Subject: Bait boat for carp anglers

Hello,

We make carp tackle and sell it through tackle shops and our own catalogue. Our customers want to place bait and a hook rig well beyond casting distance, so we need a radio-controlled bait boat with two floats and one hopper. We plan on 3,000 a year.

It must carry 3.5 kg of bait and drop it all on command. The rig hangs on a cord loop up to 2 mm thick and is let go by a separate command. Laden, the boat should make at least 50 m a minute and turn on the spot. It should run for five hours on a charge at a mean draw of 75 W, everything included.

It travels in a car boot and is carried to the bank by one person. Without antennas it may be at most 700 mm long, 450 mm wide and 320 mm high, and weigh at most 7.5 kg with batteries and no bait. People will lift it full with one hand and snatch it, so allow 300 N on whatever they hold.

It works in fresh water up to 25 °C, in rain, at night and among weed. A fouled propeller must not burn out its drive. We want lights at both ends, and a warning on the boat that can be seen and heard. Batteries must be changed on the bank without tools.

It has to work with what we already sell: a charger giving 12.8 V and 3 A through a 5.5 x 2.1 mm plug, two 12 V accessories of up to 0.5 A on the same kind of plug, and two antennas with SMA connectors.

We assemble, wire and test in our own workshop. Around us are the usual trade suppliers: foundries, machine shops, welders and sheet-metal firms, electronics assemblers, foam converters, and moulders of rubber, plastics and composites.

Regards,
Product manager, carp tackle

# The design

**What the lake and the angler ask**

- Afloat: 6.9 kg of boat (my estimate: 6.7 of pieces and 0.2 of wiring) and 3.5 kg of bait make 10.4 kg, so the hull must displace 10.4 litres.
- On the hopper's floor: 3.5 kg, taken as 35 N.
- On the handle: 300 N, about three times the 102 N weight of the full boat.
- In the batteries: 75 W x 5 h = 375 Wh.

**Dropping bait without upsetting the boat**

1. *The hopper stands amidships and empties downward.* A tipping tray at the stern is simpler to seal. But 3.5 kg about 250 mm behind the middle gives 8.6 N m of trim, which vanishes at the drop.

2. *The middle of the hull floats too.* Two floats with a dry tunnel would have less drag, but they would have to grow toward the 700 x 450 mm limit. I keep 600 x 398 mm and put the tunnel roof 66 mm above the keels, under water at any load. I estimate the laden waterline at 116 mm. The doors lie at about 117 mm, barely above it.

3. *Two doors, not one.* One door across the 102 mm throat would carry 35 N on a 53 mm lever, or 1.9 N m, and would hang to about 9 mm above keel level. Each of two doors carries 17.5 N at about 28 mm, or 0.5 N m, and stops about 60 mm above the keels. The leaves are 1 mm stainless sheet welded to 6 mm rods.

4. *Each door has its own worm gear motor, in line with its hinge.* It gives 1.0 N m rated against the 0.5 needed, and the worm holds the bait without current. There is no linkage to collect bait. Shutting is limited to about 0.3 N m, to spare fingers. The shaft enters the hull through a brass bush with an O-ring.

5. *The rig hangs on a 3 mm pin in the transom.* The pin crosses a 3.5 mm slot, and a servo draws it back 7 mm. The slot is 8.8 mm deep, which leaves 2.3 mm above the pin for 2 mm cord; 7.8 mm would leave 1.3. Its ramp starts 1 mm below the slot's upper end, where the pin's tip still reaches it. The servo's rated 0.15 N m on a 12 mm horn gives 12.5 N. I estimate that the pin needs 10 N.

**Pushing, steering and weed**

6. *Two propellers and no rudder.* One propeller on the centreline would work behind the falling bait, and a rudder does little at rest. Two driven at different speeds turn the boat on the spot.

7. *A 540 motor drives each 47.5 mm propeller directly.* I assume 10 N of drag at 0.83 m/s and 30% propeller efficiency. That asks 28 W in all, or 0.024 N m per shaft at 5,500 rpm. The motor gives 0.05 N m rated and 0.11 peak. The 30 mm pitch advances 2.75 m/s without slip, 3.3 times the speed needed.

8. *The shaft runs in two sealed bearings in a stainless tube,* behind two lip seals. Peak thrust is at most 2π x 0.11 / 0.03 = 23 N. A clip passes forward thrust through the aft bearing to the tube's flange on the hull.

9. *The motors are cooled by the lake.* Each loses about 16 W in a closed hull. An aluminium bracket leads this to an aluminium plug through the keel. I allow 34 K along the bracket, 2 K through the plug and 16 K into moving water, so the motor's face reaches about 77 °C in a 25 °C lake. Its windings run hotter.

10. *A guard keeps weed off, and the controller cuts a stalled motor.* It acts after 2 s above 4.5 A, or at once above 8 A.

**Keeping water out of a shell that opens**

11. *Hull and deck are two ABS mouldings, 3 and 2.5 mm thick.* Laid-up composite needs no costly mould, but each bonded boss and seal rib would be extra work. At 3,000 a year the moulds are justified, and they form these features in one shot.

12. *The joints stand above the water.* The rim joint is 156 mm above the keels and the hopper joint 136. Each has a 3 mm silicone ring squeezed by 0.7 mm, or 23%. The joints share 34 screws. A rubber band covers the rim and takes knocks.

**Power, and hands on the bank**

13. *Two lithium-ion packs, one on each side.* Lead-acid at 35 Wh/kg would weigh 10.7 kg, more than the whole boat may. Two packs of 11.1 V and 21 Ah, made of 3.5 Ah cells, hold 466 Wh, weigh 1.86 kg and balance each other. Either can drive the boat alone.

14. *Each pack lifts out under a side cover with a quarter-turn latch.* The opening is 64 x 84 mm for a pack of 58 x 72. The cover seals on foam, on a sill 1 mm above the rim band, so that rain runs off.

15. *The handle spans the hopper and swivels aside for filling.* It is a ribbed channel of glass-filled nylon. At 300 N I get about 43 MPa both at the crown and in the front trunnion. The material breaks at about 100 MPa when moist.

16. *Boards and leads.* Control and power boards sit in the stern, and a speed controller above each coupling. Deck leads have service loops, so the deck can be propped 150 mm up while they are plugged in. The long leads run in clips. Plugs of one series and pin count share a pin-out, so a swapped lead does no harm. A converter on the control board raises the packs' 11.1 V to 13 V for the two accessory sockets, since the resistor and diode before each take nearly 1 V.

**How the pieces are made**

- Injection moulding: hull, deck, covers, hatches and alarm housing in ABS; handle, its feet and propellers in PA6-GF30; lenses in polycarbonate; guards in PP; hinge blocks and release horn in acetal. Walls are drafted and kept even.
- Laser cutting and bending: brackets in aluminium; door leaves in stainless steel. The volume is too low for stamping dies. The latch bars are cut flat.
- Turning: shafts, tubes, hubs, bushes, cooling plugs and the release's pin and guide, so all are round with few milled features.
- Die cutting: silicone rings and foam pieces, all flat.
- Pressing in EPDM: rim band, cap and dust plugs. Their lips strip off the steel.
- Sawing: coupling sleeves, from nitrile hose.
- Electronics assembly: the four circuit boards, in FR4.
- Bought: motors, servo, packs, latches, bearings, seals, switch, sockets, lamps, and radio, sonar and satellite modules.

**Assembly and access**

1. Bond the release guide, cooling plugs and stern tubes into the hull; fit the transducer.
2. Fit shafts, bearings, seals, couplings, motors on their brackets, speed controllers, propellers and guards.
3. Fit the bridge with both door drives, then the release and the boards.
4. Lay the seals, prop up the finished deck, plug in its leads, lower it and drive the 34 screws.
5. Slide the door rods into their shafts from below; fit the hinge blocks and tighten the set screws.
6. Fit the rim band, packs and covers.

For repair, the doors come out first, since they cover screws of the hopper joint. Then the 34 screws are drawn, the band's lower lip is eased off and the deck lifted. There is no service hatch. I accept slow repairs for fewer openings.

**Check against the brief**

- Size: met as modelled, 600 x 398 x 279 mm against 700 x 450 x 320; open again once the hull grows with its hopper.
- Mass: to be tested; 6.9 kg by estimate against 7.5.
- 3.5 kg of bait: missed for light baits. The hopper holds about 3.2 litres, so 3.5 kg needs 1.1 kg per litre, which means wet, dense bait. Pellets at 0.7 give 2.2 kg. The hopper must grow to 3.5 / 0.7 = 5 litres, and the hull with it; size, trim and mass must then be worked out anew. It also needs a fill mark at 3.2 litres for dense bait, of which 5 litres would weigh 5.5 kg.
- Dropping the bait: to be tested; the door drives have twice the torque needed. But the hopper's ledge slopes only 30°, and wet bait may stay on it; if it does, the ledge must be made steeper.
- Rig release: to be tested with cord up to 2 mm, for which 2.3 mm is free above the pin. The force margin is small, and the brass above the slot, only 1.2 mm thick, is to be tested too.
- Speed and turning: to be tested.
- Five hours: to be tested when charged aboard. The charging diodes take a few tenths of a volt from 12.8 V, so the packs stop short of 12.6 V. Packs of 17 Ah would give 377 / 75 = 5.0 h when full, with no reserve for that. Those of 21 Ah give 2 x 11.1 x 21 / 75 = 6.2 h when full, so about 80% of a charge lasts five hours. Whether charging aboard fills them that far is to be tested. A charge takes at least 42 / 3 = 14 h.
- 300 N lift: to be tested, with handle, feet and deck together, and at each side cover's grip with its latch.
- Water temperature, rain and weed: to be tested. That a fouled propeller can't burn out its motor isn't shown: just under 4.5 A the controller lets it run on, above its rated 4 A. The windings' heat at that current, in still water at 25 °C, must be worked out against the motor maker's limit, and the cut-off lowered if need be.
- Lights and warning: two white headlights, two blue tail lights, an alarm lamp and a buzzer are fitted; how far the alarm carries is to be tested.
- Battery change without tools: met; a quarter turn of a lever frees the cover, the plug pulls out by hand and the pack lifts by its grip.
- Charger, accessories and antennas: met for the plugs, with three 5.5 x 2.1 mm sockets and two SMA sockets. The accessories' 12 V is to be tested at the full load of 2 x 0.5 = 1 A, at which the converter should leave 13 - 1 = 12 V at the sockets; straight from the packs they would get about 10 V.
- 3,000 a year: not shown. The chosen processes suit it, but moulds, pieces and your workshop's hours per boat are still to be costed.

The weakest point is the single millimetre or so between the laden waterline and the doors. Waves will wet the bait. This stays open: when the hull grows, it must float the doors higher.

The model that follows still has the small hopper. This holds up its release, because it leaves the boat short of what you asked.

design.py (build123d, millimetres) builds the pieces and their assembly, and ends with product, the parts list, where each made piece names the folder of its shop programs. Its other words: bodies: what moves as one, the first standing still; joins: how the copies of a body hold; joints: a tree, each at 0 in the pose drawn; after: joints that move first; holds_by: the pair that keeps a setting, or hand, or load; lifts_off: kept on by its weight, or free to be pulled out; loops: pins that close a linkage; cables: drawn only; order: each copy with the way it comes from, and how far; show: about six seconds of the product at work; comes_out: pulls right out; along: threaded on before the wire is fixed; carries: the load of its use; yearly: how many are made in a year; spec: the ratings, loads, sizes and flows of such a product; drives: what moves each axis; tools: tool points with their payload; balances: it walks, flies, swims or balances. Part 1 of 4:

FILE: design.py
"""Radio-controlled catamaran bait boat with one central hopper. x to port, y aft, z up from the keels."""

import functools
import math

from build123d import *


# ---------------------------------------------------------------- shell
WALL = 2.5
DRAFT = 1
FINE_DRAFT = 0.6
SHUT_OFF = 5  # the lean of an edge along which cavity and core shut on each other
RIM = [(0, -285), (110, -243), (199, -103), (165, 262), (82, 315)]  # port half
RIM_RADIUS = 8
SEAM_Z = 156
FLANGE_Z = 168
BAND_WALL, BAND_WIDTH, BAND_LIP = 2, 9, 4.5
CREASE_RADIUS, EDGE_BLEND = 2.5, 1
COVE, ROOT = 1.2, 0.6  # radii of inside corners: between walls, and at the roots of ribs and bosses
RIM_COVE, DISH_COVE = 1, 2  # under the flange, and round the floors of the stern deck

# Corners of the deck's facets, port side
BROW = (0, -100, 234.5)
LAMP_INNER = (76, -72, 233)
LAMP_OUTER = (126, -93, 222)
LAMP_FRONT = (74, -145)
LAMP_FOLD, LAMP_BLEND = (77, -88, 217), 1.5  # from here the pocket's floor falls forward: the beam is clear, and rain runs out
NOSE_Y = -217
KNEE = (153, -96, 196)
STEP_AFT = (118, 257)
DECK_AFT = (93, 262, 240)
DECK_RISE = 0.03
TRANSOM_DRAFT = 7

# Hopper
MOUTH = [(0, -82), (74, -58), (70, 140), (0, 175)]
MOUTH_Z = 235
THROAT = [(0, -62), (51, -45), (51, 117), (0, 141)]
THROAT_Z, LEDGE_Z, LEDGE_SLOPE = 118, 151, 30  # the doors lie above the laden waterline
WELL_DRAFT = 1.5
WELL_RADIUS, WELL_BLEND = 4, 2  # of its corners, and of the edges of its mouth and its ledge

# Seals: a ring in a groove between two ribs of the hull, under a tongue of the deck
SEAL_WIDTH, SEAL_HEIGHT, SEAL_SQUEEZE = 3, 3, 0.7
GROOVE_WIDTH, GROOVE_DEPTH, RIB_WIDTH, TONGUE_WIDTH = 3.8, 3.5, 1.4, 1.6
RIM_SCREW_IN, RIM_SEAL_IN = 9, 15.8
WELL_SEAM_Z, WELL_SCREW_OUT, WELL_SEAL_OUT, WELL_FLANGE_OUT = 136, 7.9, 14.6, 3.9
RIM_SCREW_SHARES = [(0.2, 0.8), (0.25, 0.75), (0.04, 0.22, 0.4, 0.58, 0.76, 0.94), (0.5,), (0.2,)]  # along each side
WELL_SCREW_SHARES = [(0.45,), (0.08, 0.5, 0.92), (0.55,)]
BOSS_D, PILOT_D, CLEAR_D, BOSS_HEIGHT = 6.2, 2.3, 3.4, 8.5  # for 2.9 screws in plastic
SMALL_BOSS_D, SMALL_PILOT_D, SMALL_CLEAR_D = 4.8, 1.75, 2.5  # for 2.2 screws

# Side covers and hatches
COVER = [(83, -50), (125, -66), (152, -72), (183.5, -74), (171.5, 57), (154, 59), (113, 66), (80, 74)]
COVER_GAP, COVER_WALL = 0.4, 2.2
COVER_Z = 169.4
RECESS_RADIUS, COVER_RADIUS, KINK_RADIUS = 4.5, 3, 100  # in plan, on the hidden faces of the recess and the cover
SILL_Z, SILL_IN, SILL_RIB = 171, 10, (0.5, 2.1)  # the cover seals on a sill that stands above the rim band, so that rain runs off it
GRIP = [(115, -39), (145, -44), (142, 34), (112, 39)]
GRIP_FLOOR_Z, GRIP_LIP_Z, GRIP_LIP_IN = 196, 214, 1
FINGER_BAY = [(92, -21.5), (120, -21.5), (120, 33), (114, 31), (92, 14)]  # under the hatch: room for the latch's lever, and a finger on either side
HATCH_PANEL, HATCH_PANEL_DEPTH, HATCH_PANEL_LEAN = [(95, -31), (135, -47), (125, 41), (93, 46)], 0.6, 70
HATCH_SCREWS = [(109, -26), (105, 30)]
GASKET_IN, GASKET_THICK, GASKET_SQUEEZE = (-0.1, 4.4), 4, 1.4  # from the cover's edge: it lies under the whole wall
BAY = (124, 0)  # middle of the battery opening
BAY_SIZE, COAMING_WALL, COAMING_HEIGHT = (64, 84), 2, 5
BAY_CHAMFER = 1  # under the opening's edge: it leads the latch bar in
LATCH_AT, LATCH_D, LATCH_FLANGE, LATCH_SPINDLE_D, LATCH_SQUARE = BAY, 12, (16, 2.5), 8, 6  # in the grip's floor
LATCH_FLATS, LATCH_PLAY, LATCH_SHANK = 10, 0.2, 12  # two flats on its M12 shank keep the body from turning with the lever
LATCH_COLLAR_D, LATCH_COLLAR_Z = 17, GRIP_FLOOR_Z - COVER_WALL - 2  # under the grip's floor: it lengthens the hole's flats and seats the nut
LATCH_LEVER, LATCH_HUB, LATCH_TURN = (28, 5, 10), 3, 90  # reach, width and height of the lever, and the height of its hub
BAR_R, BAR_HUB_D, BAR_THICK, BAR_SECTOR, BAR_CORNER = 38, 28, 3, (-10, 45), 3  # it holds for 75 degrees of the turn
RAMP_X, RAMP_WIDTH, RAMP_Y, RAMP_RISE = 33.4, 4, (-17, 3, 10), 2.5  # under each long edge of the opening: foot, top and end
PAD_HOLE, PAD_THICK = 10, 8  # squeezed 25% on the pack's grip
LOCATOR_Y, LOCATOR_WIDTH, LOCATOR_PLAY = (-24, 24), 9, 0.3  # ribs of the cover that stand in the opening
FUSE_AT, FUSE_HOLE, FUSE_FLANGE_D = (118, 52.5), 12.2, 16
CHARGE_AT = (-94, 58)

# Stern deck
PANEL, PANEL_Z = [(44, 201), (62, 248), (58, 260), (58, 275)], 240
NOTCH, NOTCH_Z = [(24, 256), (36, 272)], 215
PLINTH, PLINTH_Z = [(15.5, 199), (15.5, 238), (17.5, 264), (13, 275)], 245
SWITCH_Y, SWITCH_HOLE, SWITCH_BEZEL = 218, (22.2, 30.2), (26, 32.5, 2.5)  # 30 x 22 rocker cut-out
BEZEL_RADIUS = 2
JACK_AT, JACK_HOLE = (26, 214), 8.2  # 5.5 x 2.1 sockets
ANTENNA_AT, ANTENNA_BOSS_D, ANTENNA_Z, ANTENNA_HOLE = (82, 203), 25, 244, 6.5  # SMA bulkhead
CAP_AT, CAP_D, CAP_Z, CAP_HOLE, CAP_STEM_D = (-80, 244), 19, 243.5, 13, 13.6
ALARM_TOP = [(11, 237), (12.5, 255), (16.5, 263), (12, 274)]
ALARM_HEIGHT, ALARM_WALL, ALARM_RADIUS, ALARM_COLLAR = 9, 1.8, 3, (8, 1)
ALARM_SCREW, ALARM_LAMP_Y, BUZZER_Y = (12.3, 264), 247, 264
ALARM_LEAD_D, ALARM_LEAD_HOLE = 3, 6
PANEL_SEAL, WASHER_THICK, SWITCH_GASKET_THICK = 0.8, 1, 1.2  # under the fittings: as squeezed, rubber and foam as sold
LOOM_Y, LOOM_Z, LOOM_OUT = (-38, 38, 110), 148.5, 5  # cable clips on the well's tongue, below the latch bars
PACK_CLIP_Z, CHARGE_CLIP_Z, SIDE_CLIP_SHARE = 186, 200, 0.88  # cable clips on the hopper's walls
TAIL_LAMP, TAIL_FLANGE_D = (60, 222), 16  # x and z; its flange is bonded to the transom all round the hole
LAMP_XY, LENS, LENS_RADIUS = (89, -97), (19, 11, 9), 4.5
LENS_WALL, LENS_FLANGE, LENS_PLAY, LED_Z, LAMP_BASE = 1.4, 2, 0.25, 4.5, 5

# Handle
HANDLE_WIDTH, HANDLE_WALL, HANDLE_DEPTH, HANDLE_END = 22, 3, 18, 5.5
HANDLE_CROWN = (77, 48)  # from the front of the mouth, along and above the swivel axis
HANDLE_GAP, HANDLE_SINK = 4, 7
HANDLE_LEAN = 5
HANDLE_RIBS = (40, 76, 110, 145, 180, 215)
TRUNNION_D, TRUNNION_IN, TRUNNION_ROOT, TRUNNION_PLAY = 8, 5, 10, 0.4
STUB_D, STUB_LENGTH = 6, 3
FOOT_HALF_WIDTH, FOOT_THICK, FOOT_SCREW_X = 14.5, 4.4, 10
FEET = {"front": dict(end=-1, tip=-97, side=-92.5, screw=-85), "aft": dict(end=1, tip=186.5, side=183.5, screw=177)}
FOOT_GATE_IN, GATE_RELIEF = 1.5, (3, 3, 0.8)  # each foot is gated under its port corner, over a pocket in its seat
INSERT_D, INSERT_LENGTH = 4, 6  # M3 inserts

# ---------------------------------------------------------------- hull: all of it
HULL_WALL, HULL_IN, HULL_DRAFT, HULL_RADIUS = 3, 16.5, 1.5, 6
HULL_COVE, HULL_ROOT = HULL_WALL / 2, HULL_WALL / 4  # radii of inside corners: between walls, and at the roots of ribs and bosses
TUNNEL_Z = 66
BOW_RAKE_Z, BOW_RAKE = 144, 40
FLOAT_IN, FLOAT_DRAFT, FLOAT_RADIUS = 17.5, 2, 12
FLOAT_BOW_DRAFT, FLOAT_STEM, FLOAT_ENTRY_Y = 4, (92, -235), -160
FOREFOOT_Y, FOREFOOT_RAKE = -150, 35
POST_WIDTH, POST_RADIUS, RUN_ANGLE, RUN_RISE_Y = 22, 4, 24, 149  # each float runs out into a narrow sternpost, so that water reaches its propeller
KEEL_HALF, KEEL_Y, KEEL_Z, KEEL_RAKE, KEEL_IN = 58, (194, 228), 16, 8, 2  # pointed, between the guards: it floats the stern, so that the laden boat lies level
DOOR_BAY_Y, DOOR_BAY_Z, DOOR_BAY_RAKE = (-80, 168), THROAT_Z + 1.3, 20
PACK, PACK_AT, PACK_SOCKET, PACK_GRIP = (58, 72, 114), (*BAY, 17), (-18, 14), (14, 7, 26)  # straight under its opening; grip: wide, thick, high
SEAT_Z, SEAT_WALL, SEAT_DRAFT, SEAT_PLAY = 96, 1.2, 0.5, 0.3  # ribs that reach above the pack's centre of mass
SEAT_BULKHEAD_Y, SEAT_FRAME_Y, SEAT_RIB_X = 45, 16, 18  # from the pack's middle
SEAT_LEAD, SEAT_LEAD_ANGLE = 12, 30  # the lead-in is wider than the opening
SOUNDER_AT, SOUNDER, SOUNDER_STEM, SEAT_D, SEAT_THICK = (-114, -78), (32, 50, 11), 10, 22, 1.5
HULL_LOOM_Y, HULL_LOOM_Z = (-55, 30, 125), 104  # cable clips on the door bay's walls
GPS_AT, GPS_SIZE, GPS_HOLES = (0, -170, 198), 36, 30

# ---------------------------------------------------------------- propulsion, along the shaft from the float's end
SHAFT_AT, SHAFT_DIP = (102, 195, 34), 3
SHAFT_D, SHAFT_FROM, SHAFT_TO = 5, -54, 40
THREAD_D, SHAFT_THREAD, SHAFT_CONE = 4, 23, (14.2, 15.6)  # the seals' lips pass clear over the thread, and ride up a 20 degree cone
TUBE_FROM, TUBE_TO, TUBE_D, TUBE_BORE = -40, 14, 13, 8.5
TUBE_FLANGE_D, TUBE_FLANGE = 16, 2
BEARING_D, BEARING_WIDTH, BEARING_RING_D, AFT_BEARING = 10, 4, 6.4, 2.5  # MR105
BEARING_SEAT_D, LIP_SEAL_WIDTH = BEARING_D - 0.01, 3
SADDLE_AT = -35.5
HUB_D, HUB_LENGTH, HUB_NOSE_D, HUB_NOSE, HUB_COLLAR_D, HUB_COLLAR, HUB_SCREW_AT = 11, 15, 7, 7, 6.3, 1, 4.5
SLEEVE_D, SLEEVE_BORE, HUB_GAP = 11, 5, 2
MOTOR_FACE, MOTOR_D, MOTOR_LENGTH, MOTOR_PILOT_D, MOTOR_BOLTS, MOTOR_SHAFT_D = -77, 36, 54, 13, 25, 3.17  # 540 can
PROP_D, PROP_PITCH, PROP_BLADES, PROP_AT, PROP_HUB_D, PROP_HUB, PROP_INSERT_D = 47.5, 30, 3, 21.2, 10, 12, 5
BLADE = [(3.5, 5, 2.6), (9, 12, 2.2), (14, 17, 1.8), (19, 17, 1.5), (22, 12.5, 1.2), (PROP_D / 2 - 0.2, 6, 1)]  # radius, width, thickness
BLADE_LAND = 0.8
GUARD_Y, GUARD_AXIS_Z, GUARD_R, GUARD_WALL = (180, 256), 32.6, 29.2, 2.2
GUARD_SCREW_X, GUARD_SCREW_Y, GUARD_RAIL = 34, (218, 247), 7
GUARD_RIB, GUARD_WINDOWS, GUARD_LEAN = 2.6, 6, 3  # its walls lean, so that the mould shuts off in their windows
GUARD_BANDS, GUARD_SLOTS = [(1.3, 10), (12.6, 20), (22.6, 40)], [(-5.2, 5.2), (6.4, 16.6), (17.8, 26)]
PLATE, BEND_RADIUS = 2, 2  # aluminium brackets
BRACKET_WIDTH, BRACKET_FOOT_Z, BRACKET_TOP_Z, BRACKET_TOE_Y, BRACKET_SHELF_Y = 44, 12, 74, 143, 175
BRACKET_SCREW, DRIVER_HOLE = (10, 137), 6.5
COOLER_Y, COOLER_D, COOLER_FLANGE, COOLER_FLAT = 131, 30, (36, 1.5), 16.5  # through the keel, under each bracket's foot
COOLER_TAP, COOLER_DRILL, COOLER_PLAY, COOLER_COLLAR = 7.5, 9.5, 0.15, (2.2, 10.5)  # depths of its holes, room for the glue, wall and top of the hull's collar
CLINCH_HOLE, STANDOFF_LENGTH, BOARD_THICK = 4.2, 8, 1.6  # self-clinching M3 standoffs and nuts
BOARD_CORNER, BOARD_HOLE = 2, 3.2
ESC_SIZE, ESC_Y, ESC_HOLES = (50, 62), 150, (32, 36)
ESC_PLUGS = {"battery": (0, 26.5), "motor": (0, -26.5), "control": (20.5, 7)}

# ---------------------------------------------------------------- doors and their drives
LEAF_THICK, LEAF_GAP, LEAF_SKIRT = 1, 0.7, 5
FOLD_GAP, SHUT_GAP = 1.4, 0.2  # under the throat: over the fold, more than the hinge's height can stray, and at the free edge
LEAF_Z = THROAT_Z - FOLD_GAP
ROD_D, RUNNING_PLAY, CUT_PLAY = 6, 0.25, 0.2
HINGE_X, HINGE_Z = THROAT[1][0] + 2, LEAF_Z - LEAF_THICK - ROD_D / 2
DOOR_SWING = 85
BLOCK_Y, BLOCK_LENGTH, BLOCK_WALL, BLOCK_SCREWS = 153, 8, 3, (10, 19)
DOOR_SHAFT_D, DOOR_SHAFT_Y, DOOR_SEAL_Y, DOOR_SCREW_Y, ROD_SOCKET, ROD_FLAT = 12, (-103, -65), -84.5, (-96, -71), 12, 11  # dry end first
BUSH_D, BUSH_HOLE, BUSH_FLANGE_D, BUSH_Y = 16, 17, 22, (-91, -79)
GEAR_SHAFT_D, GEAR_FLAT, GEAR_SHAFT = 6, 2.5, 16
GEARBOX, GEAR_AXIS_IN, GEAR_HOLES = (46, 32, 22), 15, [(-9, -9), (-9, 9), (24, -9), (24, 9)]  # 370 worm gear motor, M3 on 18 x 33
GEAR_CAN, GEAR_CAN_Z, ENCODER = (24.4, 31), -12.5, (22, 10)
BRIDGE_Y, BRIDGE_HALF, BRIDGE_FOOT_Z, BRIDGE_TOP_Z, BRIDGE_TOE_Y = -104, 85, 78, HINGE_Z + 16, -88  # in the bow, where it trims the boat
BRIDGE_SCREW_X, BRIDGE_SCREW_Y = (14, 36), -95

# ---------------------------------------------------------------- boards and modules, on bosses in the stern
BOARD_Z = 88
BOARD_SIZE, BOARD_Y, BOARD_HOLES = (164, 50), 223, [(s * x, y) for s in (1, -1) for x, y in ((36, -19), (62, -19), (62, 5))]
BOARD_PLUGS = {
    "supply": (0, 18.5), "radio": (17, 19.5), "servo": (30, 19.5), "alarm": (-17, 19.5), "sonar": (-30, 19.5), "satellite": (49, -20),
    **{f"{name} {plug}": (side * x, y) for side, name in ((1, "port"), (-1, "starboard")) for plug, (x, y) in {
        "socket": (41, 19.5), "tail light": (52, 19.5), "door": (68, 19.5), "controller": (77, 3), "headlight": (77, -13)}.items()},
}
POWER_SIZE, POWER_AT, POWER_HOLES = (54, 66), (111, 219), (42, 34)
POWER_PLUGS = {
    "charge": (-14, -26), "switch": (0, 13.5), "control": (11, 26.5),
    **{f"{name} {plug}": (side * x, y) for side, name in ((1, "port"), (-1, "starboard")) for plug, (x, y) in {"pack": (11, -8), "controller": (11, 17)}.items()},
}
XT60_PITCH, XT30_PITCH = 7.2, 5
RADIO, RADIO_AT, SONAR, SONAR_AT, MODULE_EARS = (46, 24, 12), (-97, 234), (50, 32, 14), (-127, 222), 60

# ---------------------------------------------------------------- rig release
RELEASE_Z, RELEASE_TRAVEL = 138, 7
GUIDE_D, GUIDE_FLANGE_D, GUIDE_Y, GUIDE_SLOT_Y, GUIDE_RAMP = 10, 14, (278, 311), (303, 306.5), 40
RELEASE_D, RELEASE_NOSE_D, RELEASE_NOSE_Y, RELEASE_SEAL_Y = 5, 3, (301, 309.5), 298
SPOOL_D, SPOOL_Y, SPOOL_CHEEK = 13, 271, 2
HORN, HORN_TIP_D, HORN_THICK, HORN_TIP_X = 12, 6, 3, 5
HORN_DISC_D, HORN_HUB_D, HORN_HUB, HORN_ARM, HORN_COVE = 11.5, 9.2, 3, 3.6, 1
SERVO, SERVO_AXIS_IN, SERVO_EAR_Z, SERVO_HOLES, SERVO_SPLINE_D = (40.5, 20.2, 36), 10, 120, (48.5, 10), 5.8  # standard servo
SPLINE_TEETH, SPLINE_TOOTH, SPLINE_RADIUS = 25, 0.25, 0.15
MOUNT_SIZE, MOUNT_FOOT_Z, MOUNT_FOOT, MOUNT_SCREW_SPAN = (62, 28), 36, 17, 18


# ================================================================ helpers
def tan(degrees):
    return math.tan(math.radians(degrees))


def sin(degrees):
    return math.sin(math.radians(degrees))


def cos(degrees):
    return math.cos(math.radians(degrees))


def both(half):
    """A whole outline from its port half."""
    return [*half, *[(-x, y) for x, y in reversed(half) if x]]


def sides(points):
    """Each point and its twin to starboard."""
    return [(s * x, *rest) for s in (1, -1) for x, *rest in points]


def oblong(centre, size):
    (x, y), (w, h) = centre, size[:2]
    return [(x - w / 2, y - h / 2), (x + w / 2, y - h / 2), (x + w / 2, y + h / 2), (x - w / 2, y + h / 2)]


def inset(outline, by):
    """An anticlockwise outline with each side moved inward."""
    moved = []
    for a, b, c in zip([outline[-1], *outline], outline, [*outline[1:], outline[0]]):
        u, v = ((Vector(q) - Vector(p)).normalized() for p, q in ((a, b), (b, c)))
        corner = Vector(b) + Vector(-u.Y - v.Y, u.X + v.X) * (by / (1 + u.dot(v)))
        moved.append((corner.X, corner.Y))
    return moved


def toward(a, b, by):
    """The point so far from a on the way to b."""
    at = Vector(a) + (Vector(b) - Vector(a)).normalized() * by
    return (at.X, at.Y)


def spaced(outline, shares):
    """Points along the port sides of an outline, with their twins."""
    return sides([(a[0] + (b[0] - a[0]) * s, a[1] + (b[1] - a[1]) * s) for a, b, row in zip(outline, outline[1:], shares) for s in row])


def facet(a, b, c):
    """The plane through three corners, facing up."""
    normal = (Vector(b) - Vector(a)).cross(Vector(c) - Vector(a))
    return Plane(a, z_dir=normal if normal.Z > 0 else -normal)


def wall(a, b, z, lean):
    """The plane through the side a to b of an outline at height z, facing outward; with a positive lean it looks up."""
    along = (Vector(b) - Vector(a)).normalized()
    return Plane((*a[:2], z), z_dir=(along.Y * cos(lean), -along.X * cos(lean), sin(lean)))


def walls(outline, z, lean):
    return [wall(a, b, z, lean) for a, b in zip(outline, [*outline[1:], outline[0]])]


def level(z, way=1):
    return Plane((0, 0, z), z_dir=(0, 0, way))


def twinned(planes):
    return [*planes, *[Plane((-p.origin.X, p.origin.Y, p.origin.Z), z_dir=(-p.z_dir.X, p.z_dir.Y, p.z_dir.Z)) for p in planes]]


def on(plane, x, y):
    """The point of a plane above x, y."""
    o, n = plane.origin, plane.z_dir
    return (x, y, o.Z - (n.X * (x - o.X) + n.Y * (y - o.Y)) / n.Z)


def convex(planes, sink=0, radius=0):
    """A block trimmed by planes that are sunk by so much, with rounded edges."""
    with BuildPart() as body:
        with Locations((0, 0, 130)):
            Box(700, 900, 400)
        for plane in planes:
            split(bisect_by=plane.offset(-sink - radius), keep=Keep.BOTTOM)
        if radius:
            offset(amount=radius, kind=Kind.ARC)
    return body.part


def corners(part, inside=True, least=20):
    """The edges at which a part has a sharp inside corner, or a sharp outside one: its faces turn by so many degrees at least."""
    first, sharp = {}, []
    for face in part.faces():
        for edge in face.edges():
            if (other := first.setdefault(edge, face)) is not face:
                a, b = face.normal_at(edge @ 0.5), other.normal_at(edge @ 0.5)
                if a.get_angle(b) > least and (a.cross(b).dot(edge % 0.5) < 0) == inside:
                    sharp.append(edge)
    return ShapeList(sharp)


def between(edges, x=None, y=None, z=None):
    """The edges whose middles lie between these pairs of coordinates; x holds for both sides."""
    def fits(at):
        return all(span is None or span[0] <= value <= span[1] for span, value in zip((x, y, z), (abs(at.X), at.Y, at.Z)))

    return [edge for edge in edges if fits(edge @ 0.5)]


def lying_on(edges, *bodies):
    """The edges that lie in the faces of one of these bodies."""
    return [edge for edge in edges if any(body.shell().distance_to(edge @ 0.5) < 1e-3 for body in bodies)]


def drafted(outline, z0, z1, draft=DRAFT, radius=0):
    """A prism that has this outline at z0 and narrows toward z1; a negative draft widens it."""
    if draft < 0:
        grown = tan(-draft) * abs(z1 - z0)
        return drafted(inset(outline, -grown), z1, z0, -draft, radius and radius + grown)
    with BuildPart() as prism:
        with BuildSketch(Plane.XY.offset(z0)) as plan:
            Polygon(*outline, align=None)
            if radius:
                fillet(plan.vertices(), radius)
        face = plan.sketch.face()
        extrude(face if (face.normal_at().Z > 0) == (z1 > z0) else -face, amount=abs(z1 - z0), taper=draft)
    return prism.part


def ring(outline, width, z0, z1, draft=FINE_DRAFT, radius=0):
    """A rib along an outline, so wide at its free edge z0 and thicker toward its root z1."""
    with BuildPart() as rib:
        add(drafted(inset(outline, -width / 2), z0, z1, -draft, radius and radius + width / 2))
        add(drafted(inset(outline, width / 2), z0, z1, draft, radius and radius - width / 2), mode=Mode.SUBTRACT)
    return rib.part


def post(at, d, z0, z1, draft=FINE_DRAFT):
    """A round boss, so thick at z0 and thicker toward z1; with a negative draft, the pin of a cored hole."""
    other = d + 2 * tan(draft) * abs(z1 - z0)
    plane = Plane((*at[:2], z0), z_dir=(0, 0, z1 - z0))
    return Solid.make_cone(d / 2, other / 2, abs(z1 - z0), plane) if draft else Solid.make_cylinder(d / 2, abs(z1 - z0), plane)


def pilot(at, z0, z1, d=PILOT_D):
    """A cored hole for a thread-forming screw, which enters at z0."""
    return post(at, d + 0.1, z0, z1, -0.5)


def rod(start, way, d, length):
    return Solid.make_cylinder(d / 2, length, Plane(start, z_dir=way))


def turned(profile):
    """A solid of revolution about z from (diameter, z) corners."""
    with BuildPart() as body:
        with BuildSketch(Plane.XZ):
            Polygon(*[(d / 2, z) for d, z in profile], align=None)
        revolve(axis=Axis.Z)
    return body.part


def groove(d, floor, z0, z1):
    """The four corners of a groove in a turned profile."""
    return [(d, z0), (floor, z0), (floor, z1), (d, z1)]


def mirrored(part):
    with BuildPart() as other:
        add(part.mirror(Plane.YZ))
    return other.part


def pair(part):
    return [part, part.mirror(Plane.YZ)]


def seat(point, way, across=None):
    """The place of a copy whose z points along way."""
    return Location(Plane(point, x_dir=across, z_dir=way))


LOW = (Align.CENTER, Align.CENTER, Align.MIN)
HIGH = (Align.CENTER, Align.CENTER, Align.MAX)
UP, DOWN, AFT, AHEAD, PORT, STARBOARD = (0, 0, 1), (0, 0, -1), (0, 1, 0), (0, -1, 0), (1, 0, 0), (-1, 0, 0)
SIDES = (1, -1)

# ================================================================ lines worked out from the sizes
RIM_LINE, MOUTH_LINE, THROAT_LINE = both(RIM), both(MOUTH), both(THROAT)
TIP, CHEEK, SHOULDER, QUARTER, STERN = [(*p, FLANGE_Z) for p in inset(RIM_LINE, BAND_WIDTH)[:5]]
RIM_SCREWS = spaced(inset(RIM_LINE, RIM_SCREW_IN), RIM_SCREW_SHARES)
WELL_SCREWS = spaced(inset(THROAT_LINE, -WELL_SCREW_OUT), WELL_SCREW_SHARES)
RIM_SEAL_LINE, WELL_SEAL_LINE = inset(RIM_LINE, RIM_SEAL_IN), inset(THROAT_LINE, -WELL_SEAL_OUT)
SEAL_RADIUS = 6
SILL = [*COVER[:3], *[toward(COVER[outer], COVER[inner], SILL_IN) for outer, inner in ((3, 2), (4, 5))], *COVER[5:]]
RECESS = [*COVER[:3], *[tuple(2 * q - p for p, q in zip(COVER[inner], COVER[outer])) for inner, outer in ((2, 3), (5, 4))], *COVER[5:]]
COVER_FOOT_Z, SILL_UNDER_Z = SILL_Z + GASKET_THICK - GASKET_SQUEEZE, SILL_Z - WALL

CROWN = facet(BROW, LAMP_INNER, (0, BROW[1] + 100, BROW[2] + 100 * DECK_RISE))
ROOF = facet(LAMP_INNER, LAMP_OUTER, DECK_AFT)
HOOD = facet(BROW, LAMP_INNER, LAMP_OUTER)
UPPER_SIDE = facet(LAMP_OUTER, KNEE, QUARTER)
STEP = on(UPPER_SIDE, *STEP_AFT)
TRANSOM = wall(DECK_AFT[:2], (0, DECK_AFT[1]), DECK_AFT[2], TRANSOM_DRAFT)
LAMP_FLOOR = facet(LAMP_OUTER, on(HOOD, *LAMP_FRONT), LAMP_FOLD)
LAMP_POCKET = [LAMP_FLOOR, facet(LAMP_INNER, on(HOOD, *LAMP_FRONT), LAMP_FOLD), facet(LAMP_INNER, LAMP_OUTER, LAMP_FOLD)]
LAMPS = [Plane(at, x_dir=Vector(AFT).cross(Vector(way)), z_dir=way) for at, way in zip(sides([on(LAMP_FLOOR, *LAMP_XY)]), sides([tuple(LAMP_FLOOR.z_dir)]))]
TAIL_LAMPS = [Plane((x, DECK_AFT[1] + (DECK_AFT[2] - z) * tan(TRANSOM_DRAFT), z), z_dir=TRANSOM.z_dir) for x, z in sides([TAIL_LAMP])]
HANDLE_PLANE = Plane((0, MOUTH[0][1], on(CROWN, *MOUTH[0])[2] - HANDLE_SINK), x_dir=PORT, z_dir=(0, -DECK_RISE, 1))
HANDLE_SPAN = MOUTH[-1][1] - MOUTH[0][1]
HATCH_SEATS = [on(ROOF.offset(-HATCH_PANEL_DEPTH - 0.4), *at) for at in HATCH_SCREWS]


def foot_line(foot):
    """The plan of a handle foot; it runs out into the hopper."""
    inner = foot["tip"] - foot["end"] * 25
    line = [(0, foot["tip"]), (FOOT_HALF_WIDTH, foot["side"]), (FOOT_HALF_WIDTH, inner), (-FOOT_HALF_WIDTH, inner), (-FOOT_HALF_WIDTH, foot["side"])]
    return line[:: -foot["end"]]


def foot_z(foot):
    return round(on(CROWN, 0, foot["screw"])[2] - FOOT_THICK, 1)


def foot_gate(foot):
    return (FOOT_HALF_WIDTH, foot["side"] - foot["end"] * FOOT_GATE_IN, foot_z(foot))


def trunnion_seat(foot, grow=0):
    """The bore in which a trunnion turns."""
    end = foot["end"]
    start = HANDLE_PLANE.from_local_coords((0, HANDLE_SPAN * (end > 0) - end * 6, 0))
    return rod(start, HANDLE_PLANE.y_dir * end, TRUNNION_D + TRUNNION_PLAY + 2 * grow, 6 + TRUNNION_IN + STUB_LENGTH + TRUNNION_PLAY + grow)


# ================================================================ deck
@functools.cache
def cabin(sink=0):
    """The raised middle of the deck, from the nose to the transom."""
    nose = facet(LAMP_OUTER, on(HOOD, 0, NOSE_Y), TIP)
    flank = facet(LAMP_OUTER, DECK_AFT, STEP)
    corner = facet(DECK_AFT, STEP, Vector(STEP) + Vector(STERN) - Vector(QUARTER))
    buried = facet(LAMP_OUTER, CHEEK, (LAMP_OUTER[0] + 15, LAMP_OUTER[1], FLANGE_Z))
    return convex([*twinned([CROWN, ROOF, HOOD, nose, flank, corner, buried]), TRANSOM, level(SEAM_Z, -1)], sink, CREASE_RADIUS)


@functools.cache
def facets(sink=0):
    """The faceted skin above the flange: cabin, shoulders and skirts."""
    base = level(SEAM_Z, -1)
    shoulders = twinned([facet(LAMP_OUTER, TIP, CHEEK), facet(LAMP_OUTER, CHEEK, KNEE), UPPER_SIDE, facet(QUARTER, STERN, STEP)])
    apron = facet(STERN, (0, *STERN[1:]), STEP)
    skirts = twinned([facet(KNEE, CHEEK, SHOULDER), facet(KNEE, SHOULDER, QUARTER)])
    skirt_ends = [facet(corner, (0, *corner[1:]), (0, 0, KNEE[2] + 40)) for corner in (CHEEK, QUARTER)]
    with BuildPart() as skin:
        add(cabin(sink))
        add(convex([*shoulders, apron, level(LAMP_OUTER[2] - 1), base], sink, CREASE_RADIUS))
        add(convex([*skirts, *skirt_ends, level(KNEE[2] + 4), base], sink, CREASE_RADIUS))
        split(bisect_by=level(FLANGE_Z - sink - 0.5), keep=Keep.TOP)
    return skin.part


@functools.cache
def hopper(grow=0):
    """The room of the hopper: steep walls, a sloping ledge and the throat."""
    ledge = walls(inset(THROAT_LINE, -(LEDGE_Z - THROAT_Z) * tan(WELL_DRAFT)), LEDGE_Z, LEDGE_SLOPE - 90)
    with BuildPart() as room:
        add(convex([*walls(MOUTH_LINE, MOUTH_Z, -WELL_DRAFT), *ledge, level(LEDGE_Z - 15, -1)], -grow, WELL_RADIUS + grow))
        add(convex([*walls(THROAT_LINE, THROAT_Z, -WELL_DRAFT), level(THROAT_Z - 10, -1), level(LEDGE_Z + 20)], -grow, WELL_RADIUS + grow))
        split(bisect_by=level(THROAT_Z), keep=Keep.TOP)
        if not grow:
            fillet(room.edges().filter_by_position(Axis.Z, LEDGE_Z - 1, LEDGE_Z + 1), WELL_BLEND)
        if grow == WALL:
            fillet(corners(room.part), COVE)
    return room.part


@functools.cache
def open_skin(sink=0):
    """The skin with the headlight pockets and the hopper sunk into it, and their edges blended on both faces of the wall."""
    with BuildPart() as skin:
        add(facets(sink))
        if not sink:
            fillet(between(corners(skin.part, least=45), y=(PANEL[2][1], RIM[4][1])), DISH_COVE)
        pockets = pair(convex([Plane(p.origin, z_dir=-p.z_dir) for p in LAMP_POCKET], -sink, LAMP_BLEND + sink))
        add(pockets, mode=Mode.SUBTRACT)
        if sink in (0, WALL):
            fillet(lying_on(corners(skin.part, inside=False, least=5), *pockets), COVE if sink else EDGE_BLEND)
        add(hopper(sink), mode=Mode.SUBTRACT)
        if sink in (0, WALL):
            fillet(lying_on(between(corners(skin.part, inside=False), z=(LAMP_OUTER[2], PLINTH_Z)), hopper(sink)), COVE if sink else WELL_BLEND)
    return skin.part


def sill(top, out, sink=0, lean=DRAFT, radius=0):
    """All that lies under this height, as far outboard as the port sill and so much further."""
    return convex([wall(*SILL[3:5], top, lean).offset(out), level(top)], sink, radius)


def swept_plan(outline, z0, draft, radius):
    """A prism from z0 up past the deck, with this radius at its two inboard corners and a long sweep at each kink."""
    rise = PLINTH_Z + 5 - z0
    with BuildPart() as prism:
        with BuildSketch(Plane.XY.offset(z0 + rise * (draft < 0))) as plan:
            Polygon(*inset(outline, min(0, rise * tan(draft))), align=None)
            fillet(plan.vertices().sort_by(Axis.X)[2:-2], KINK_RADIUS)
            fillet(plan.vertices().sort_by(Axis.X)[:2], radius)
        extrude(amount=math.copysign(rise, draft), taper=abs(draft))
    return prism.part


def cover_recess(sink=0):
    """The room of the port side cover, over its sill; outboard it runs out over the flange."""
    outline = inset(RECESS, -COVER_GAP - sink)
    with BuildPart() as room:
        if sink == WALL:
            add(swept_plan(outline, SEAM_Z, -FINE_DRAFT, RECESS_RADIUS))
        else:
            add(drafted(outline, FLANGE_Z - sink, PLINTH_Z + 5, -FINE_DRAFT))
        add(sill(SILL_Z, COVER_GAP, sink, radius=COVE * (sink == WALL)), mode=Mode.SUBTRACT)
        if not sink:
            fillet(between(corners(room.part, inside=False), x=(0, RIM[2][0]), z=(SEAM_Z, PANEL_Z)), COVE)
    return room.part


def dish(half, z, lean, sink=0):
    """A recess in the stern deck, rounded at its corners and round its floor."""
    room = drafted(inset(both(half), -sink), z - sink, PLINTH_Z + 5, -lean, CREASE_RADIUS + sink)
    return room.fillet(DISH_COVE + sink, room.edges().group_by(Axis.Z)[0])


def capped(boss, radius):
    """With its upper edge rounded."""
    return boss.fillet(radius, boss.edges().group_by(Axis.Z)[-1]) if radius else boss


@functools.cache
def deck_body(sink=0):
    """All that lies under the deck's outer face, or under a face sunk into its wall."""
    outer, inner = sink == 0, sink == WALL
    with BuildPart() as body:
        add(open_skin(sink))
        # Recesses for the side covers
        recesses = pair(cover_recess(sink))
        add(recesses, mode=Mode.SUBTRACT)
        if inner:
            fillet(lying_on(between(corners(body.part, inside=False), z=(SILL_Z, PLINTH_Z)), *recesses), COVE)
        # The flange and its skirt
        add(capped(drafted(inset(RIM_LINE, BAND_WALL + sink), SEAM_Z, FLANGE_Z - sink, FINE_DRAFT, RIM_RADIUS - BAND_WALL - sink), RIM_COVE + WALL - sink) - hopper(sink))
        # Instrument panel with its plinth and bosses
        for room in (dish(PANEL, PANEL_Z, 20, sink), dish(NOTCH, NOTCH_Z, DRAFT, sink)):
            add(room, mode=Mode.SUBTRACT)
            if outer or inner:
                fillet(lying_on(corners(body.part, inside=False), room), COVE if inner else ROOT)
        plinth = capped(drafted(inset(both(PLINTH), sink), PLINTH_Z - sink, FLANGE_Z + 5, -DRAFT, 2), COVE * inner)
        antennas = [capped(post(at, ANTENNA_BOSS_D - 2 - 2 * sink, ANTENNA_Z - sink, ANTENNA_Z - 11, 12), COVE if sink else 2 * EDGE_BLEND) for at in sides([ANTENNA_AT])]
        cap = capped(post(CAP_AT, CAP_D + 1 - sink, CAP_Z - sink, CAP_Z - 7, 12), ROOT * inner)
        add([plinth, *antennas, cap])
        if outer:
            fillet(lying_on(corners(body.part), plinth, *antennas), COVE)
            fillet(lying_on(corners(body.part), cap), ROOT)
        # Seats for the handle's feet
        for foot in FEET.values():
            add(drafted(inset(foot_line(foot), -0.3 - sink), foot_z(foot) - sink, PLINTH_Z + 5, -DRAFT), mode=Mode.SUBTRACT)
            add(trunnion_slot(foot, sink), mode=Mode.SUBTRACT)
    return body.part


def trunnion_slot(foot, grow=0):
    """The trunnion's bore, opened upward."""
    end, half = foot["end"], (TRUNNION_D + TRUNNION_PLAY) / 2 + grow
    start = HANDLE_PLANE.from_local_coords((0, HANDLE_SPAN * (end > 0) - end * 6, 0))
    reach = 6 + TRUNNION_IN + STUB_LENGTH + TRUNNION_PLAY + grow
    with BuildPart() as slot:
        with BuildSketch(Plane(start, x_dir=(-end, 0, 0), z_dir=HANDLE_PLANE.y_dir * end)):
            with BuildLine():
                arc = CenterArc((0, 0), half, 182, 176)
                Polyline(arc @ 1, (half + 0.3, 8), (-half - 0.3, 8), arc @ 0)
            make_face()
        extrude(amount=reach + 2)
        split(bisect_by=Plane(start + HANDLE_PLANE.y_dir * end * (reach + 0.1), z_dir=(0, end, -tan(DRAFT))), keep=Keep.BOTTOM)
    return slot.part


FOOT_SCREWS = [(x, foot["screw"], foot_z(foot)) for foot in FEET.values() for x in (FOOT_SCREW_X, -FOOT_SCREW_X)]
GPS_SCREWS = oblong(GPS_AT[:2], (GPS_HOLES, GPS_HOLES))


def gate_relief(foot):
    """Room for the stub that the gate leaves under a foot"""
    x, y, z = foot_gate(foot)
    return drafted(oblong((x + 0.2 - GATE_RELIEF[0] / 2, y), GATE_RELIEF), z - GATE_RELIEF[2], z + 1, -DRAFT, GATE_RELIEF[2])


def deck_top_holes():
    """Blind holes that open upward: for the handle's inserts, its feet's gates and the alarm's screws."""
    return [
        *[gate_relief(foot) for foot in FEET.values()],
        *[post(at, INSERT_D, at[2] + 1, at[2] - INSERT_LENGTH - 2, 0) for at in FOOT_SCREWS],
        *[pilot(at, PLINTH_Z + 1, PLINTH_Z - 8, SMALL_PILOT_D) for at in sides([ALARM_SCREW])],
    ]


def bay_opening():
    line, under = oblong(BAY, BAY_SIZE), SILL_UNDER_Z
    return drafted(line, under, SILL_Z + COAMING_HEIGHT, -DRAFT, 3) + drafted(inset(line, -BAY_CHAMFER), under, under + 1.5 * BAY_CHAMFER, 45, 3 + BAY_CHAMFER)


def latch_ramps():
    """The latch bar rides up both, and draws the cover down on its gasket"""
    (foot, top, end), low = RAMP_Y, SILL_UNDER_Z - RAMP_RISE
    with BuildPart() as ramp:
        with BuildSketch(Plane.YZ.offset(RAMP_X)):
            Polygon((foot, SILL_UNDER_Z), (top, low), (end, low), (end + RAMP_RISE, SILL_UNDER_Z), align=None)
        extrude(amount=RAMP_WIDTH, dir=PORT)
    return [Pos(*BAY) * Rot(0, 0, turn) * ramp.part for turn in (0, 180)]


def lamp_window():
    """Upright, so that the mould forms it; the lens stands in it square to the floor."""
    with BuildPart() as window:
        with BuildSketch(Plane(LAMPS[0].offset(-WALL / 2).origin)):
            SlotOverall(LENS[0] + 2 * LENS_PLAY, LENS[1] + 2 * LENS_PLAY)
        extrude(amount=WALL + 1, both=True)
    return window.part


def well():
    """The foot of the hopper, not yet hollow, with the tongue for its seal and the bosses that draw the hull against it"""
    with BuildPart() as foot:
        add(hopper(WALL) & level_slab(THROAT_Z, KNEE[2]))
        add(ring(WELL_SEAL_LINE, TONGUE_WIDTH, WELL_SEAM_Z + SEAL_HEIGHT - SEAL_SQUEEZE, LEDGE_Z + 15, radius=SEAL_RADIUS))
        add([post(at, BOSS_D, WELL_SEAM_Z, LEDGE_Z + 10) for at in WELL_SCREWS])
        fillet(corners(foot.part), ROOT)
        add([pilot(at, WELL_SEAM_Z, LEDGE_Z - 1) for at in WELL_SCREWS], mode=Mode.SUBTRACT)
    return foot.part


@functools.cache
def make_deck_moulding():
    underside = deck_body(WALL / 2)
    with BuildPart() as deck:
        add(deck_body())
        add(deck_body(WALL), mode=Mode.SUBTRACT)
        add(well() - hopper())
        # The tongue for the rim's seal, and the bosses that draw the hull against it
        add(ring(RIM_SEAL_LINE, TONGUE_WIDTH, SEAM_Z + SEAL_HEIGHT - SEAL_SQUEEZE, KNEE[2], radius=SEAL_RADIUS) & underside)
        add([post(at, BOSS_D, SEAM_Z, FLANGE_Z - 1) for at in RIM_SCREWS])
        add([pilot(at, SEAM_Z, FLANGE_Z - WALL) for at in RIM_SCREWS], mode=Mode.SUBTRACT)
        # Bosses for the handle, the alarm and the satellite receiver
        add([post(at, 2 * INSERT_D, at[2] - INSERT_LENGTH - 4, at[2] - 1) for at in FOOT_SCREWS])
        add([post(at, SMALL_BOSS_D + 1, PLINTH_Z - 9.5, PLINTH_Z - 1) for at in sides([ALARM_SCREW])])
        add(deck_top_holes(), mode=Mode.SUBTRACT)
        add([post(at, SMALL_BOSS_D, GPS_AT[2], BROW[2]) & cabin(WALL / 2) for at in GPS_SCREWS])
        add([pilot(at, GPS_AT[2], GPS_AT[2] + 9, SMALL_PILOT_D) for at in GPS_SCREWS], mode=Mode.SUBTRACT)
        # Battery openings with their coamings and ramps
        add(pair(drafted(inset(oblong(BAY, BAY_SIZE), -COAMING_WALL - 0.2), SILL_Z, SILL_Z + COAMING_HEIGHT, DRAFT, 3 + COAMING_WALL)))
        add(pair(bay_opening()), mode=Mode.SUBTRACT)
        add([twin for ramp in latch_ramps() for twin in pair(ramp)])
        # Windows for the headlights, and panel holes
        add(pair(lamp_window()), mode=Mode.SUBTRACT)
        add(drafted(oblong((0, SWITCH_Y), SWITCH_HOLE), PLINTH_Z - WALL, PLINTH_Z, 0), mode=Mode.SUBTRACT)
        holes = [(CAP_AT, CAP_HOLE, CAP_Z), (CHARGE_AT, JACK_HOLE, SILL_Z), ((0, ALARM_LAMP_Y), ALARM_LEAD_HOLE, PLINTH_Z)]
        for at, d, z in ((JACK_AT, JACK_HOLE, PANEL_Z), (ANTENNA_AT, ANTENNA_HOLE, ANTENNA_Z), (FUSE_AT, FUSE_HOLE, SILL_Z)):
            holes += [(twin, d, z) for twin in sides([at])]
        add([post(at, d, z - WALL - 1, z + 1, 0) for at, d, z in holes], mode=Mode.SUBTRACT)
    return deck.part


def level_slab(z0, z1):
    return Solid.make_box(700, 900, z1 - z0, Plane((-350, -450, z0)))


DECK_DRILLINGS = [(lamp, 5.1) for lamp in TAIL_LAMPS]


def make_deck():
    with BuildPart() as deck:
        add(make_deck_moulding())
        add([rod(lamp.offset(0.5).origin, -lamp.z_dir, d, WALL + 1) for lamp, d in DECK_DRILLINGS], mode=Mode.SUBTRACT)
    return deck.part


def make_rim_band():
    top, bottom = FLANGE_Z + BAND_WALL, SEAM_Z - HULL_WALL - BAND_WALL
    with BuildPart() as band:
        add(drafted(RIM_LINE, bottom, top, 0, RIM_RADIUS))
        fillet(band.edges().group_by(Axis.Z)[0] + band.edges().group_by(Axis.Z)[-1], 1.5)
        add(drafted(inset(RIM_LINE, BAND_WALL), bottom + BAND_WALL, FLANGE_Z, 0, RIM_RADIUS - BAND_WALL), mode=Mode.SUBTRACT)
        add(drafted(inset(RIM_LINE, BAND_WIDTH), FLANGE_Z, top, 0, 2), mode=Mode.SUBTRACT)
        add(drafted(inset(RIM_LINE, BAND_LIP), bottom, bottom + BAND_WALL, 0, RIM_RADIUS - BAND_LIP), mode=Mode.SUBTRACT)
    return band.part


def make_rim_seal():
    with BuildPart() as seal:
        add(ring(RIM_SEAL_LINE, SEAL_WIDTH, 0, SEAL_HEIGHT, 0, SEAL_RADIUS))
    return seal.part


def make_well_seal():
    with BuildPart() as seal:
        add(ring(WELL_SEAL_LINE, SEAL_WIDTH, 0, SEAL_HEIGHT, 0, SEAL_RADIUS))
    return seal.part


# ================================================================ side covers and hatches
def grip_pocket(grow=0):
    with BuildPart() as pocket:
        for line in (GRIP, FINGER_BAY):
            room = drafted(inset(line, -grow), GRIP_FLOOR_Z - grow, PANEL_Z, -DRAFT, 1.5 + grow)
            add(room.fillet(COVE + grow, room.edges().group_by(Axis.Z)[0]))
        if grow == COVER_WALL:
            fillet(corners(pocket.part), 1.5)
    return pocket.part


@functools.cache
def cover_body(sink=0):
    """All that lies under the cover's outer face, or under a face sunk into its wall."""
    inner, pocket = sink == COVER_WALL, grip_pocket(sink)
    plan = drafted(inset(RECESS, -10), COVER_Z, PANEL_Z, 0) if inner else drafted(inset(COVER, sink), COVER_Z, PANEL_Z, FINE_DRAFT)
    with BuildPart() as body:
        add(facets(sink))
        split(bisect_by=ROOF.offset(-WALL - sink), keep=Keep.BOTTOM)
        add(plan, mode=Mode.INTERSECT)
        if inner:  # first the creases between the facets, then the corners under them
            fillet(corners(body.part, least=2), CREASE_RADIUS)
            ridges = corners(body.part, inside=False)
            fillet(ridges - ShapeList(lying_on(ridges, plan)), CREASE_RADIUS)
            add(swept_plan(inset(RECESS, sink), COVER_Z - 1, FINE_DRAFT, COVER_RADIUS), mode=Mode.INTERSECT)
            fillet(between(corners(body.part, inside=False), z=(SILL_Z, PANEL_Z)), COVE)
        else:
            fillet(between(corners(body.part, inside=False), x=(0, FINGER_BAY[0][0]), z=(SILL_Z, GRIP_LIP_Z)), COVER_RADIUS)
        add(pocket, mode=Mode.SUBTRACT)
        if inner:
            fillet(lying_on(corners(body.part, inside=False), pocket), COVE)
    return body.part


def cover_locator(y):
    """A rib whose edge bears on the outboard wall of the battery opening"""
    x, foot = BAY[0] + BAY_SIZE[0] / 2 - LOCATOR_PLAY, SILL_Z + 1
    rib = drafted(oblong((x - LOCATOR_WIDTH / 2, y), (LOCATOR_WIDTH, RIB_WIDTH)), foot, GRIP_LIP_Z, -FINE_DRAFT)
    return rib & convex([wall((x - 1.5, 0), (x - 1.5, 1), foot, -35)]) & cover_body(1)


def over_sill():
    """The room under the cover's foot, for the sill and its gasket"""
    return sill(COVER_FOOT_Z, 2 * COVER_GAP, lean=SHUT_OFF)


def cover_top_holes():
    return [pilot(at, at[2], at[2] - 11) for at in HATCH_SEATS]

def latch_hole():
    """The double-D panel hole of an M12 latch, cored from below"""
    depth = GRIP_FLOOR_Z - LATCH_COLLAR_Z
    d, flats = (size + LATCH_PLAY + 2 * tan(FINE_DRAFT) * depth for size in (LATCH_D, LATCH_FLATS))
    with BuildPart() as hole:
        with BuildSketch(Plane((*LATCH_AT, LATCH_COLLAR_Z))):
            Circle(d / 2)
            Rectangle(flats, 2 * d, mode=Mode.INTERSECT)
        extrude(amount=depth, taper=FINE_DRAFT)
    return hole.part


@functools.cache
def make_side_cover_port():
    with BuildPart() as cover:
        add(cover_body())
        add([cover_body(COVER_WALL), over_sill()], mode=Mode.SUBTRACT)
        # Under the skirt a rib closes the foot all round
        outer, inner = (inset(SILL, by)[3:5] for by in SILL_RIB)
        add(drafted([*outer, *reversed(inner)], COVER_FOOT_Z, GRIP_FLOOR_Z, -FINE_DRAFT) & cover_body(1))
        # Bosses for the hatch, the locating ribs, and the collar and hole for the latch
        add([post(at, BOSS_D, at[2] - 12.5, at[2]) & cover_body(1) for at in HATCH_SEATS])
        add(cover_top_holes(), mode=Mode.SUBTRACT)
        add([cover_locator(y) for y in LOCATOR_Y])
        add(post(LATCH_AT, LATCH_COLLAR_D, LATCH_COLLAR_Z, GRIP_FLOOR_Z - COVER_WALL, DRAFT))
        add(latch_hole(), mode=Mode.SUBTRACT)
    return cover.part


def make_side_cover_starboard():
    return mirrored(make_side_cover_port())


def grip_lip_room():
    return drafted(inset(GRIP, GRIP_LIP_IN), GRIP_LIP_Z, PANEL_Z, -SHUT_OFF)


def hatch_panel():
    """The sunk field round the screws, whose edge slopes up into the roof."""
    outline = [ROOF.to_local_coords(Vector(on(ROOF, *at))) for at in HATCH_PANEL]
    return Location(ROOF) * drafted([(p.X, p.Y) for p in outline], -HATCH_PANEL_DEPTH, HATCH_PANEL_DEPTH, -HATCH_PANEL_LEAN, 3)


@functools.cache
def make_hatch_port():
    with BuildPart() as hatch:
        add(cabin())
        add(drafted(inset(COVER, -COVER_GAP), GRIP_LIP_Z, PANEL_Z, 0), mode=Mode.INTERSECT)
        # Of the flank only the lip stays, under which the fingers hook
        add(convex([ROOF], WALL) - (grip_lip_room() - cabin(WALL)), mode=Mode.SUBTRACT)
        add(hatch_panel(), mode=Mode.SUBTRACT)
        add([post(at, 6.2, at[2], PANEL_Z, 0) for at in HATCH_SEATS], mode=Mode.SUBTRACT)
        add([post(at, CLEAR_D, at[2] - WALL, PANEL_Z, 0) for at in HATCH_SEATS], mode=Mode.SUBTRACT)
    return hatch.part


def make_hatch_starboard():
    return mirrored(make_hatch_port())


def make_cover_gasket():
    """Soft closed-cell foam, which pushes back on its cover with about 20 N"""
    with BuildPart() as gasket:
        with BuildSketch():
            Polygon(*inset(SILL, GASKET_IN[0]), align=None)
            Polygon(*inset(SILL, GASKET_IN[1]), align=None, mode=Mode.SUBTRACT)
        extrude(amount=GASKET_THICK)
    return gasket.part


def make_latch_bar():
    """Turned across the battery opening, its two sectors lie under the ramps; to starboard it is turned over"""
    start, end = BAR_SECTOR
    with BuildSketch() as sector:
        with BuildLine():
            arc = CenterArc((0, 0), BAR_R, start, end - start)
            Polyline(arc @ 1, (0, 0), arc @ 0)
        make_face()
        fillet(sector.vertices().sort_by_distance((0, 0, 0))[1:], BAR_CORNER)
    with BuildPart() as bar:
        with BuildSketch():
            Circle(BAR_HUB_D / 2)
            with PolarLocations(0, 2):
                add(sector.sketch)
            Rectangle(LATCH_SQUARE + CUT_PLAY, LATCH_SQUARE + CUT_PLAY, mode=Mode.SUBTRACT)
        extrude(amount=BAR_THICK)
    return bar.part


def make_pack_pad():
    """Under the latch bar and round its screw, it presses the pack into its seat"""
    with BuildPart() as pad:
        Cylinder(BAR_HUB_D / 2, PAD_THICK, align=LOW)
        Hole(PAD_HOLE / 2)
    return pad.part


# ================================================================ handle
def handle_body(sink=0):
    """Along y from the front of the mouth, with the swivel axis at z = 0."""
    half, crown = HANDLE_WIDTH / 2, (0, *HANDLE_CROWN)
    ends = [(0, HANDLE_GAP), (0, HANDLE_SPAN - HANDLE_GAP - 1)]
    plan = both([ends[0], (half, ends[0][1] + 4), (half, ends[1][1] - 5.5), ends[1]])
    tops = [facet((*end, HANDLE_END), (half, end[1], HANDLE_END), crown) for end in ends]
    return convex([*walls(plan, 0, FINE_DRAFT), *tops, level(-10, -1)], sink, 0 if sink else 2)


def under_handle():
    """The room below the handle's lower edge."""
    along, high = HANDLE_CROWN
    share = (high - HANDLE_DEPTH) / (high - HANDLE_END)
    front, back = along - share * (along - HANDLE_GAP), along + share * (HANDLE_SPAN - HANDLE_GAP - along)
    with BuildPart() as room:
        with BuildSketch(Plane.YZ):
            Polygon((-60, -60), (HANDLE_SPAN + 60, -60), (HANDLE_SPAN + 60, 0), (back, 0), (along + 2, high - HANDLE_DEPTH), (front + 2, 0), (-60, 0), align=None)
        extrude(amount=60, both=True)
    return room.part


def handle_channel():
    """The hollow underside, less its cross ribs and the roots of the trunnions"""
    ribs = [drafted(oblong((0, y), (HANDLE_WIDTH, 1.2)), -11, HANDLE_CROWN[1], -0.5) for y in HANDLE_RIBS]
    roots = [drafted(oblong((0, y), (TRUNNION_D + 0.2, 2 * TRUNNION_ROOT + 0.2)), 0, HANDLE_CROWN[1], -DRAFT) for y in (0, HANDLE_SPAN)]
    return handle_body(HANDLE_WALL) - ribs - roots


def make_handle():
    with BuildPart() as handle:
        add(handle_body())
        add([handle_channel(), under_handle()], mode=Mode.SUBTRACT)
        for y, end in ((0, -1), (HANDLE_SPAN, 1)):
            add(rod((0, y + end * TRUNNION_IN, 0), (0, -end, 0), TRUNNION_D, TRUNNION_IN + TRUNNION_ROOT))
            add(rod((0, y + end * TRUNNION_IN, 0), (0, end, 0), STUB_D, STUB_LENGTH))
        add(trunnion_cores(), mode=Mode.SUBTRACT)
    return handle.part


def trunnion_cores():
    """Slots from below that keep the trunnions' walls even."""
    return [drafted(oblong((0, y), (2.4, 12)), -TRUNNION_D, 0.8, DRAFT) for y in (3.5, HANDLE_SPAN - 3.5)]


def foot_cap(foot):
    z = foot_z(foot)
    with BuildPart() as cap:
        add(drafted(foot_line(foot), z, PLINTH_Z + 5, DRAFT))
        add(open_skin(), mode=Mode.INTERSECT)
        add(trunnion_seat(foot), mode=Mode.SUBTRACT)
        for at in sides([(FOOT_SCREW_X, foot["screw"])]):
            add([post(at, CLEAR_D, z - 1, z + 3, 0), post(at, 6, z + 1.8, z + 8, DRAFT)], mode=Mode.SUBTRACT)
    return cap.part


def make_front_foot():
    return foot_cap(FEET["front"])


def make_aft_foot():
    return foot_cap(FEET["aft"])


# ================================================================ deck fittings
def alarm_body(sink=0):
    """Its sides flare from the shield-shaped top down to the plinth; its corners and its upper edge are rounded."""
    base = [(PLINTH[1][0], ALARM_TOP[0][1] - 1.5), (PLINTH[2][0] - 0.5, ALARM_TOP[1][1]), PLINTH[2], PLINTH[3]]
    with BuildPart() as body:
        with BuildSketch(Plane.XY.offset(PLINTH_Z)):
            Polygon(*inset(both(base), sink * 1.1), align=None)
        with BuildSketch(Plane.XY.offset(PLINTH_Z + ALARM_HEIGHT - sink)):
            Polygon(*inset(both(ALARM_TOP), sink * 0.8), align=None)
        loft(ruled=True)
        upright_edges = body.edges().group_by(Axis.Z)[1].sort_by(Axis.Y)
        fillet(upright_edges[:2] + upright_edges[4:], ALARM_RADIUS - sink)
        fillet(body.faces().sort_by(Axis.Z)[-1].edges(), ALARM_WALL / 2 if sink else EDGE_BLEND)
    return body.part


def alarm_top_holes():
    top = PLINTH_Z + ALARM_HEIGHT
    return [post(at, 4.6, top - 1.2, top + 1, 0) for at in sides([ALARM_SCREW])]


def sound_slots():
    """In the aft wall"""
    return [drafted(oblong((x, PLINTH[3][1]), (2.4, 7)), PLINTH_Z, PLINTH_Z + 2.5, 3) for x in (-5, 0, 5)]


def make_alarm_housing():
    top = PLINTH_Z + ALARM_HEIGHT
    with BuildPart() as housing:
        add(alarm_body())
        add(alarm_body(ALARM_WALL), mode=Mode.SUBTRACT)
        add([post(at, SMALL_BOSS_D + 1, PLINTH_Z, top - 0.5) for at in sides([ALARM_SCREW])])
        add(post((0, ALARM_LAMP_Y), ALARM_COLLAR[0], top + ALARM_COLLAR[1], top, 15))
        add(alarm_top_holes(), mode=Mode.SUBTRACT)
        add([post(at, SMALL_CLEAR_D, PLINTH_Z, top, FINE_DRAFT * -1) for at in sides([ALARM_SCREW])], mode=Mode.SUBTRACT)
        add(post((0, ALARM_LAMP_Y), 5.1, top - ALARM_WALL - 1, top + ALARM_COLLAR[1], 0), mode=Mode.SUBTRACT)
        add(sound_slots(), mode=Mode.SUBTRACT)
    return housing.part


LENS_FOOT_Z = -WALL - LENS_WALL


def lens_body(sink=0):
    with BuildPart() as body:
        with BuildSketch(Plane.XY.offset(LENS_FOOT_Z)):
            SlotOverall(LENS[0] - 2 * sink, LENS[1] - 2 * sink)
        extrude(amount=LENS[2] - sink - LENS_FOOT_Z, taper=DRAFT)
        fillet(body.edges().group_by(Axis.Z)[-1], LENS_RADIUS - sink)
    return body.part


def make_headlight_lens():
    """An oval blister; z = 0 is the pocket's floor, and the flange is bonded under it."""
    with BuildPart() as lens:
        with BuildSketch(Plane.XY.offset(LENS_FOOT_Z)):
            SlotOverall(LENS[0] + 2 * LENS_FLANGE, LENS[1] + 2 * LENS_FLANGE)
        extrude(amount=LENS_WALL)
        add(lens_body())
        add(lens_body(LENS_WALL), mode=Mode.SUBTRACT)
    return lens.part
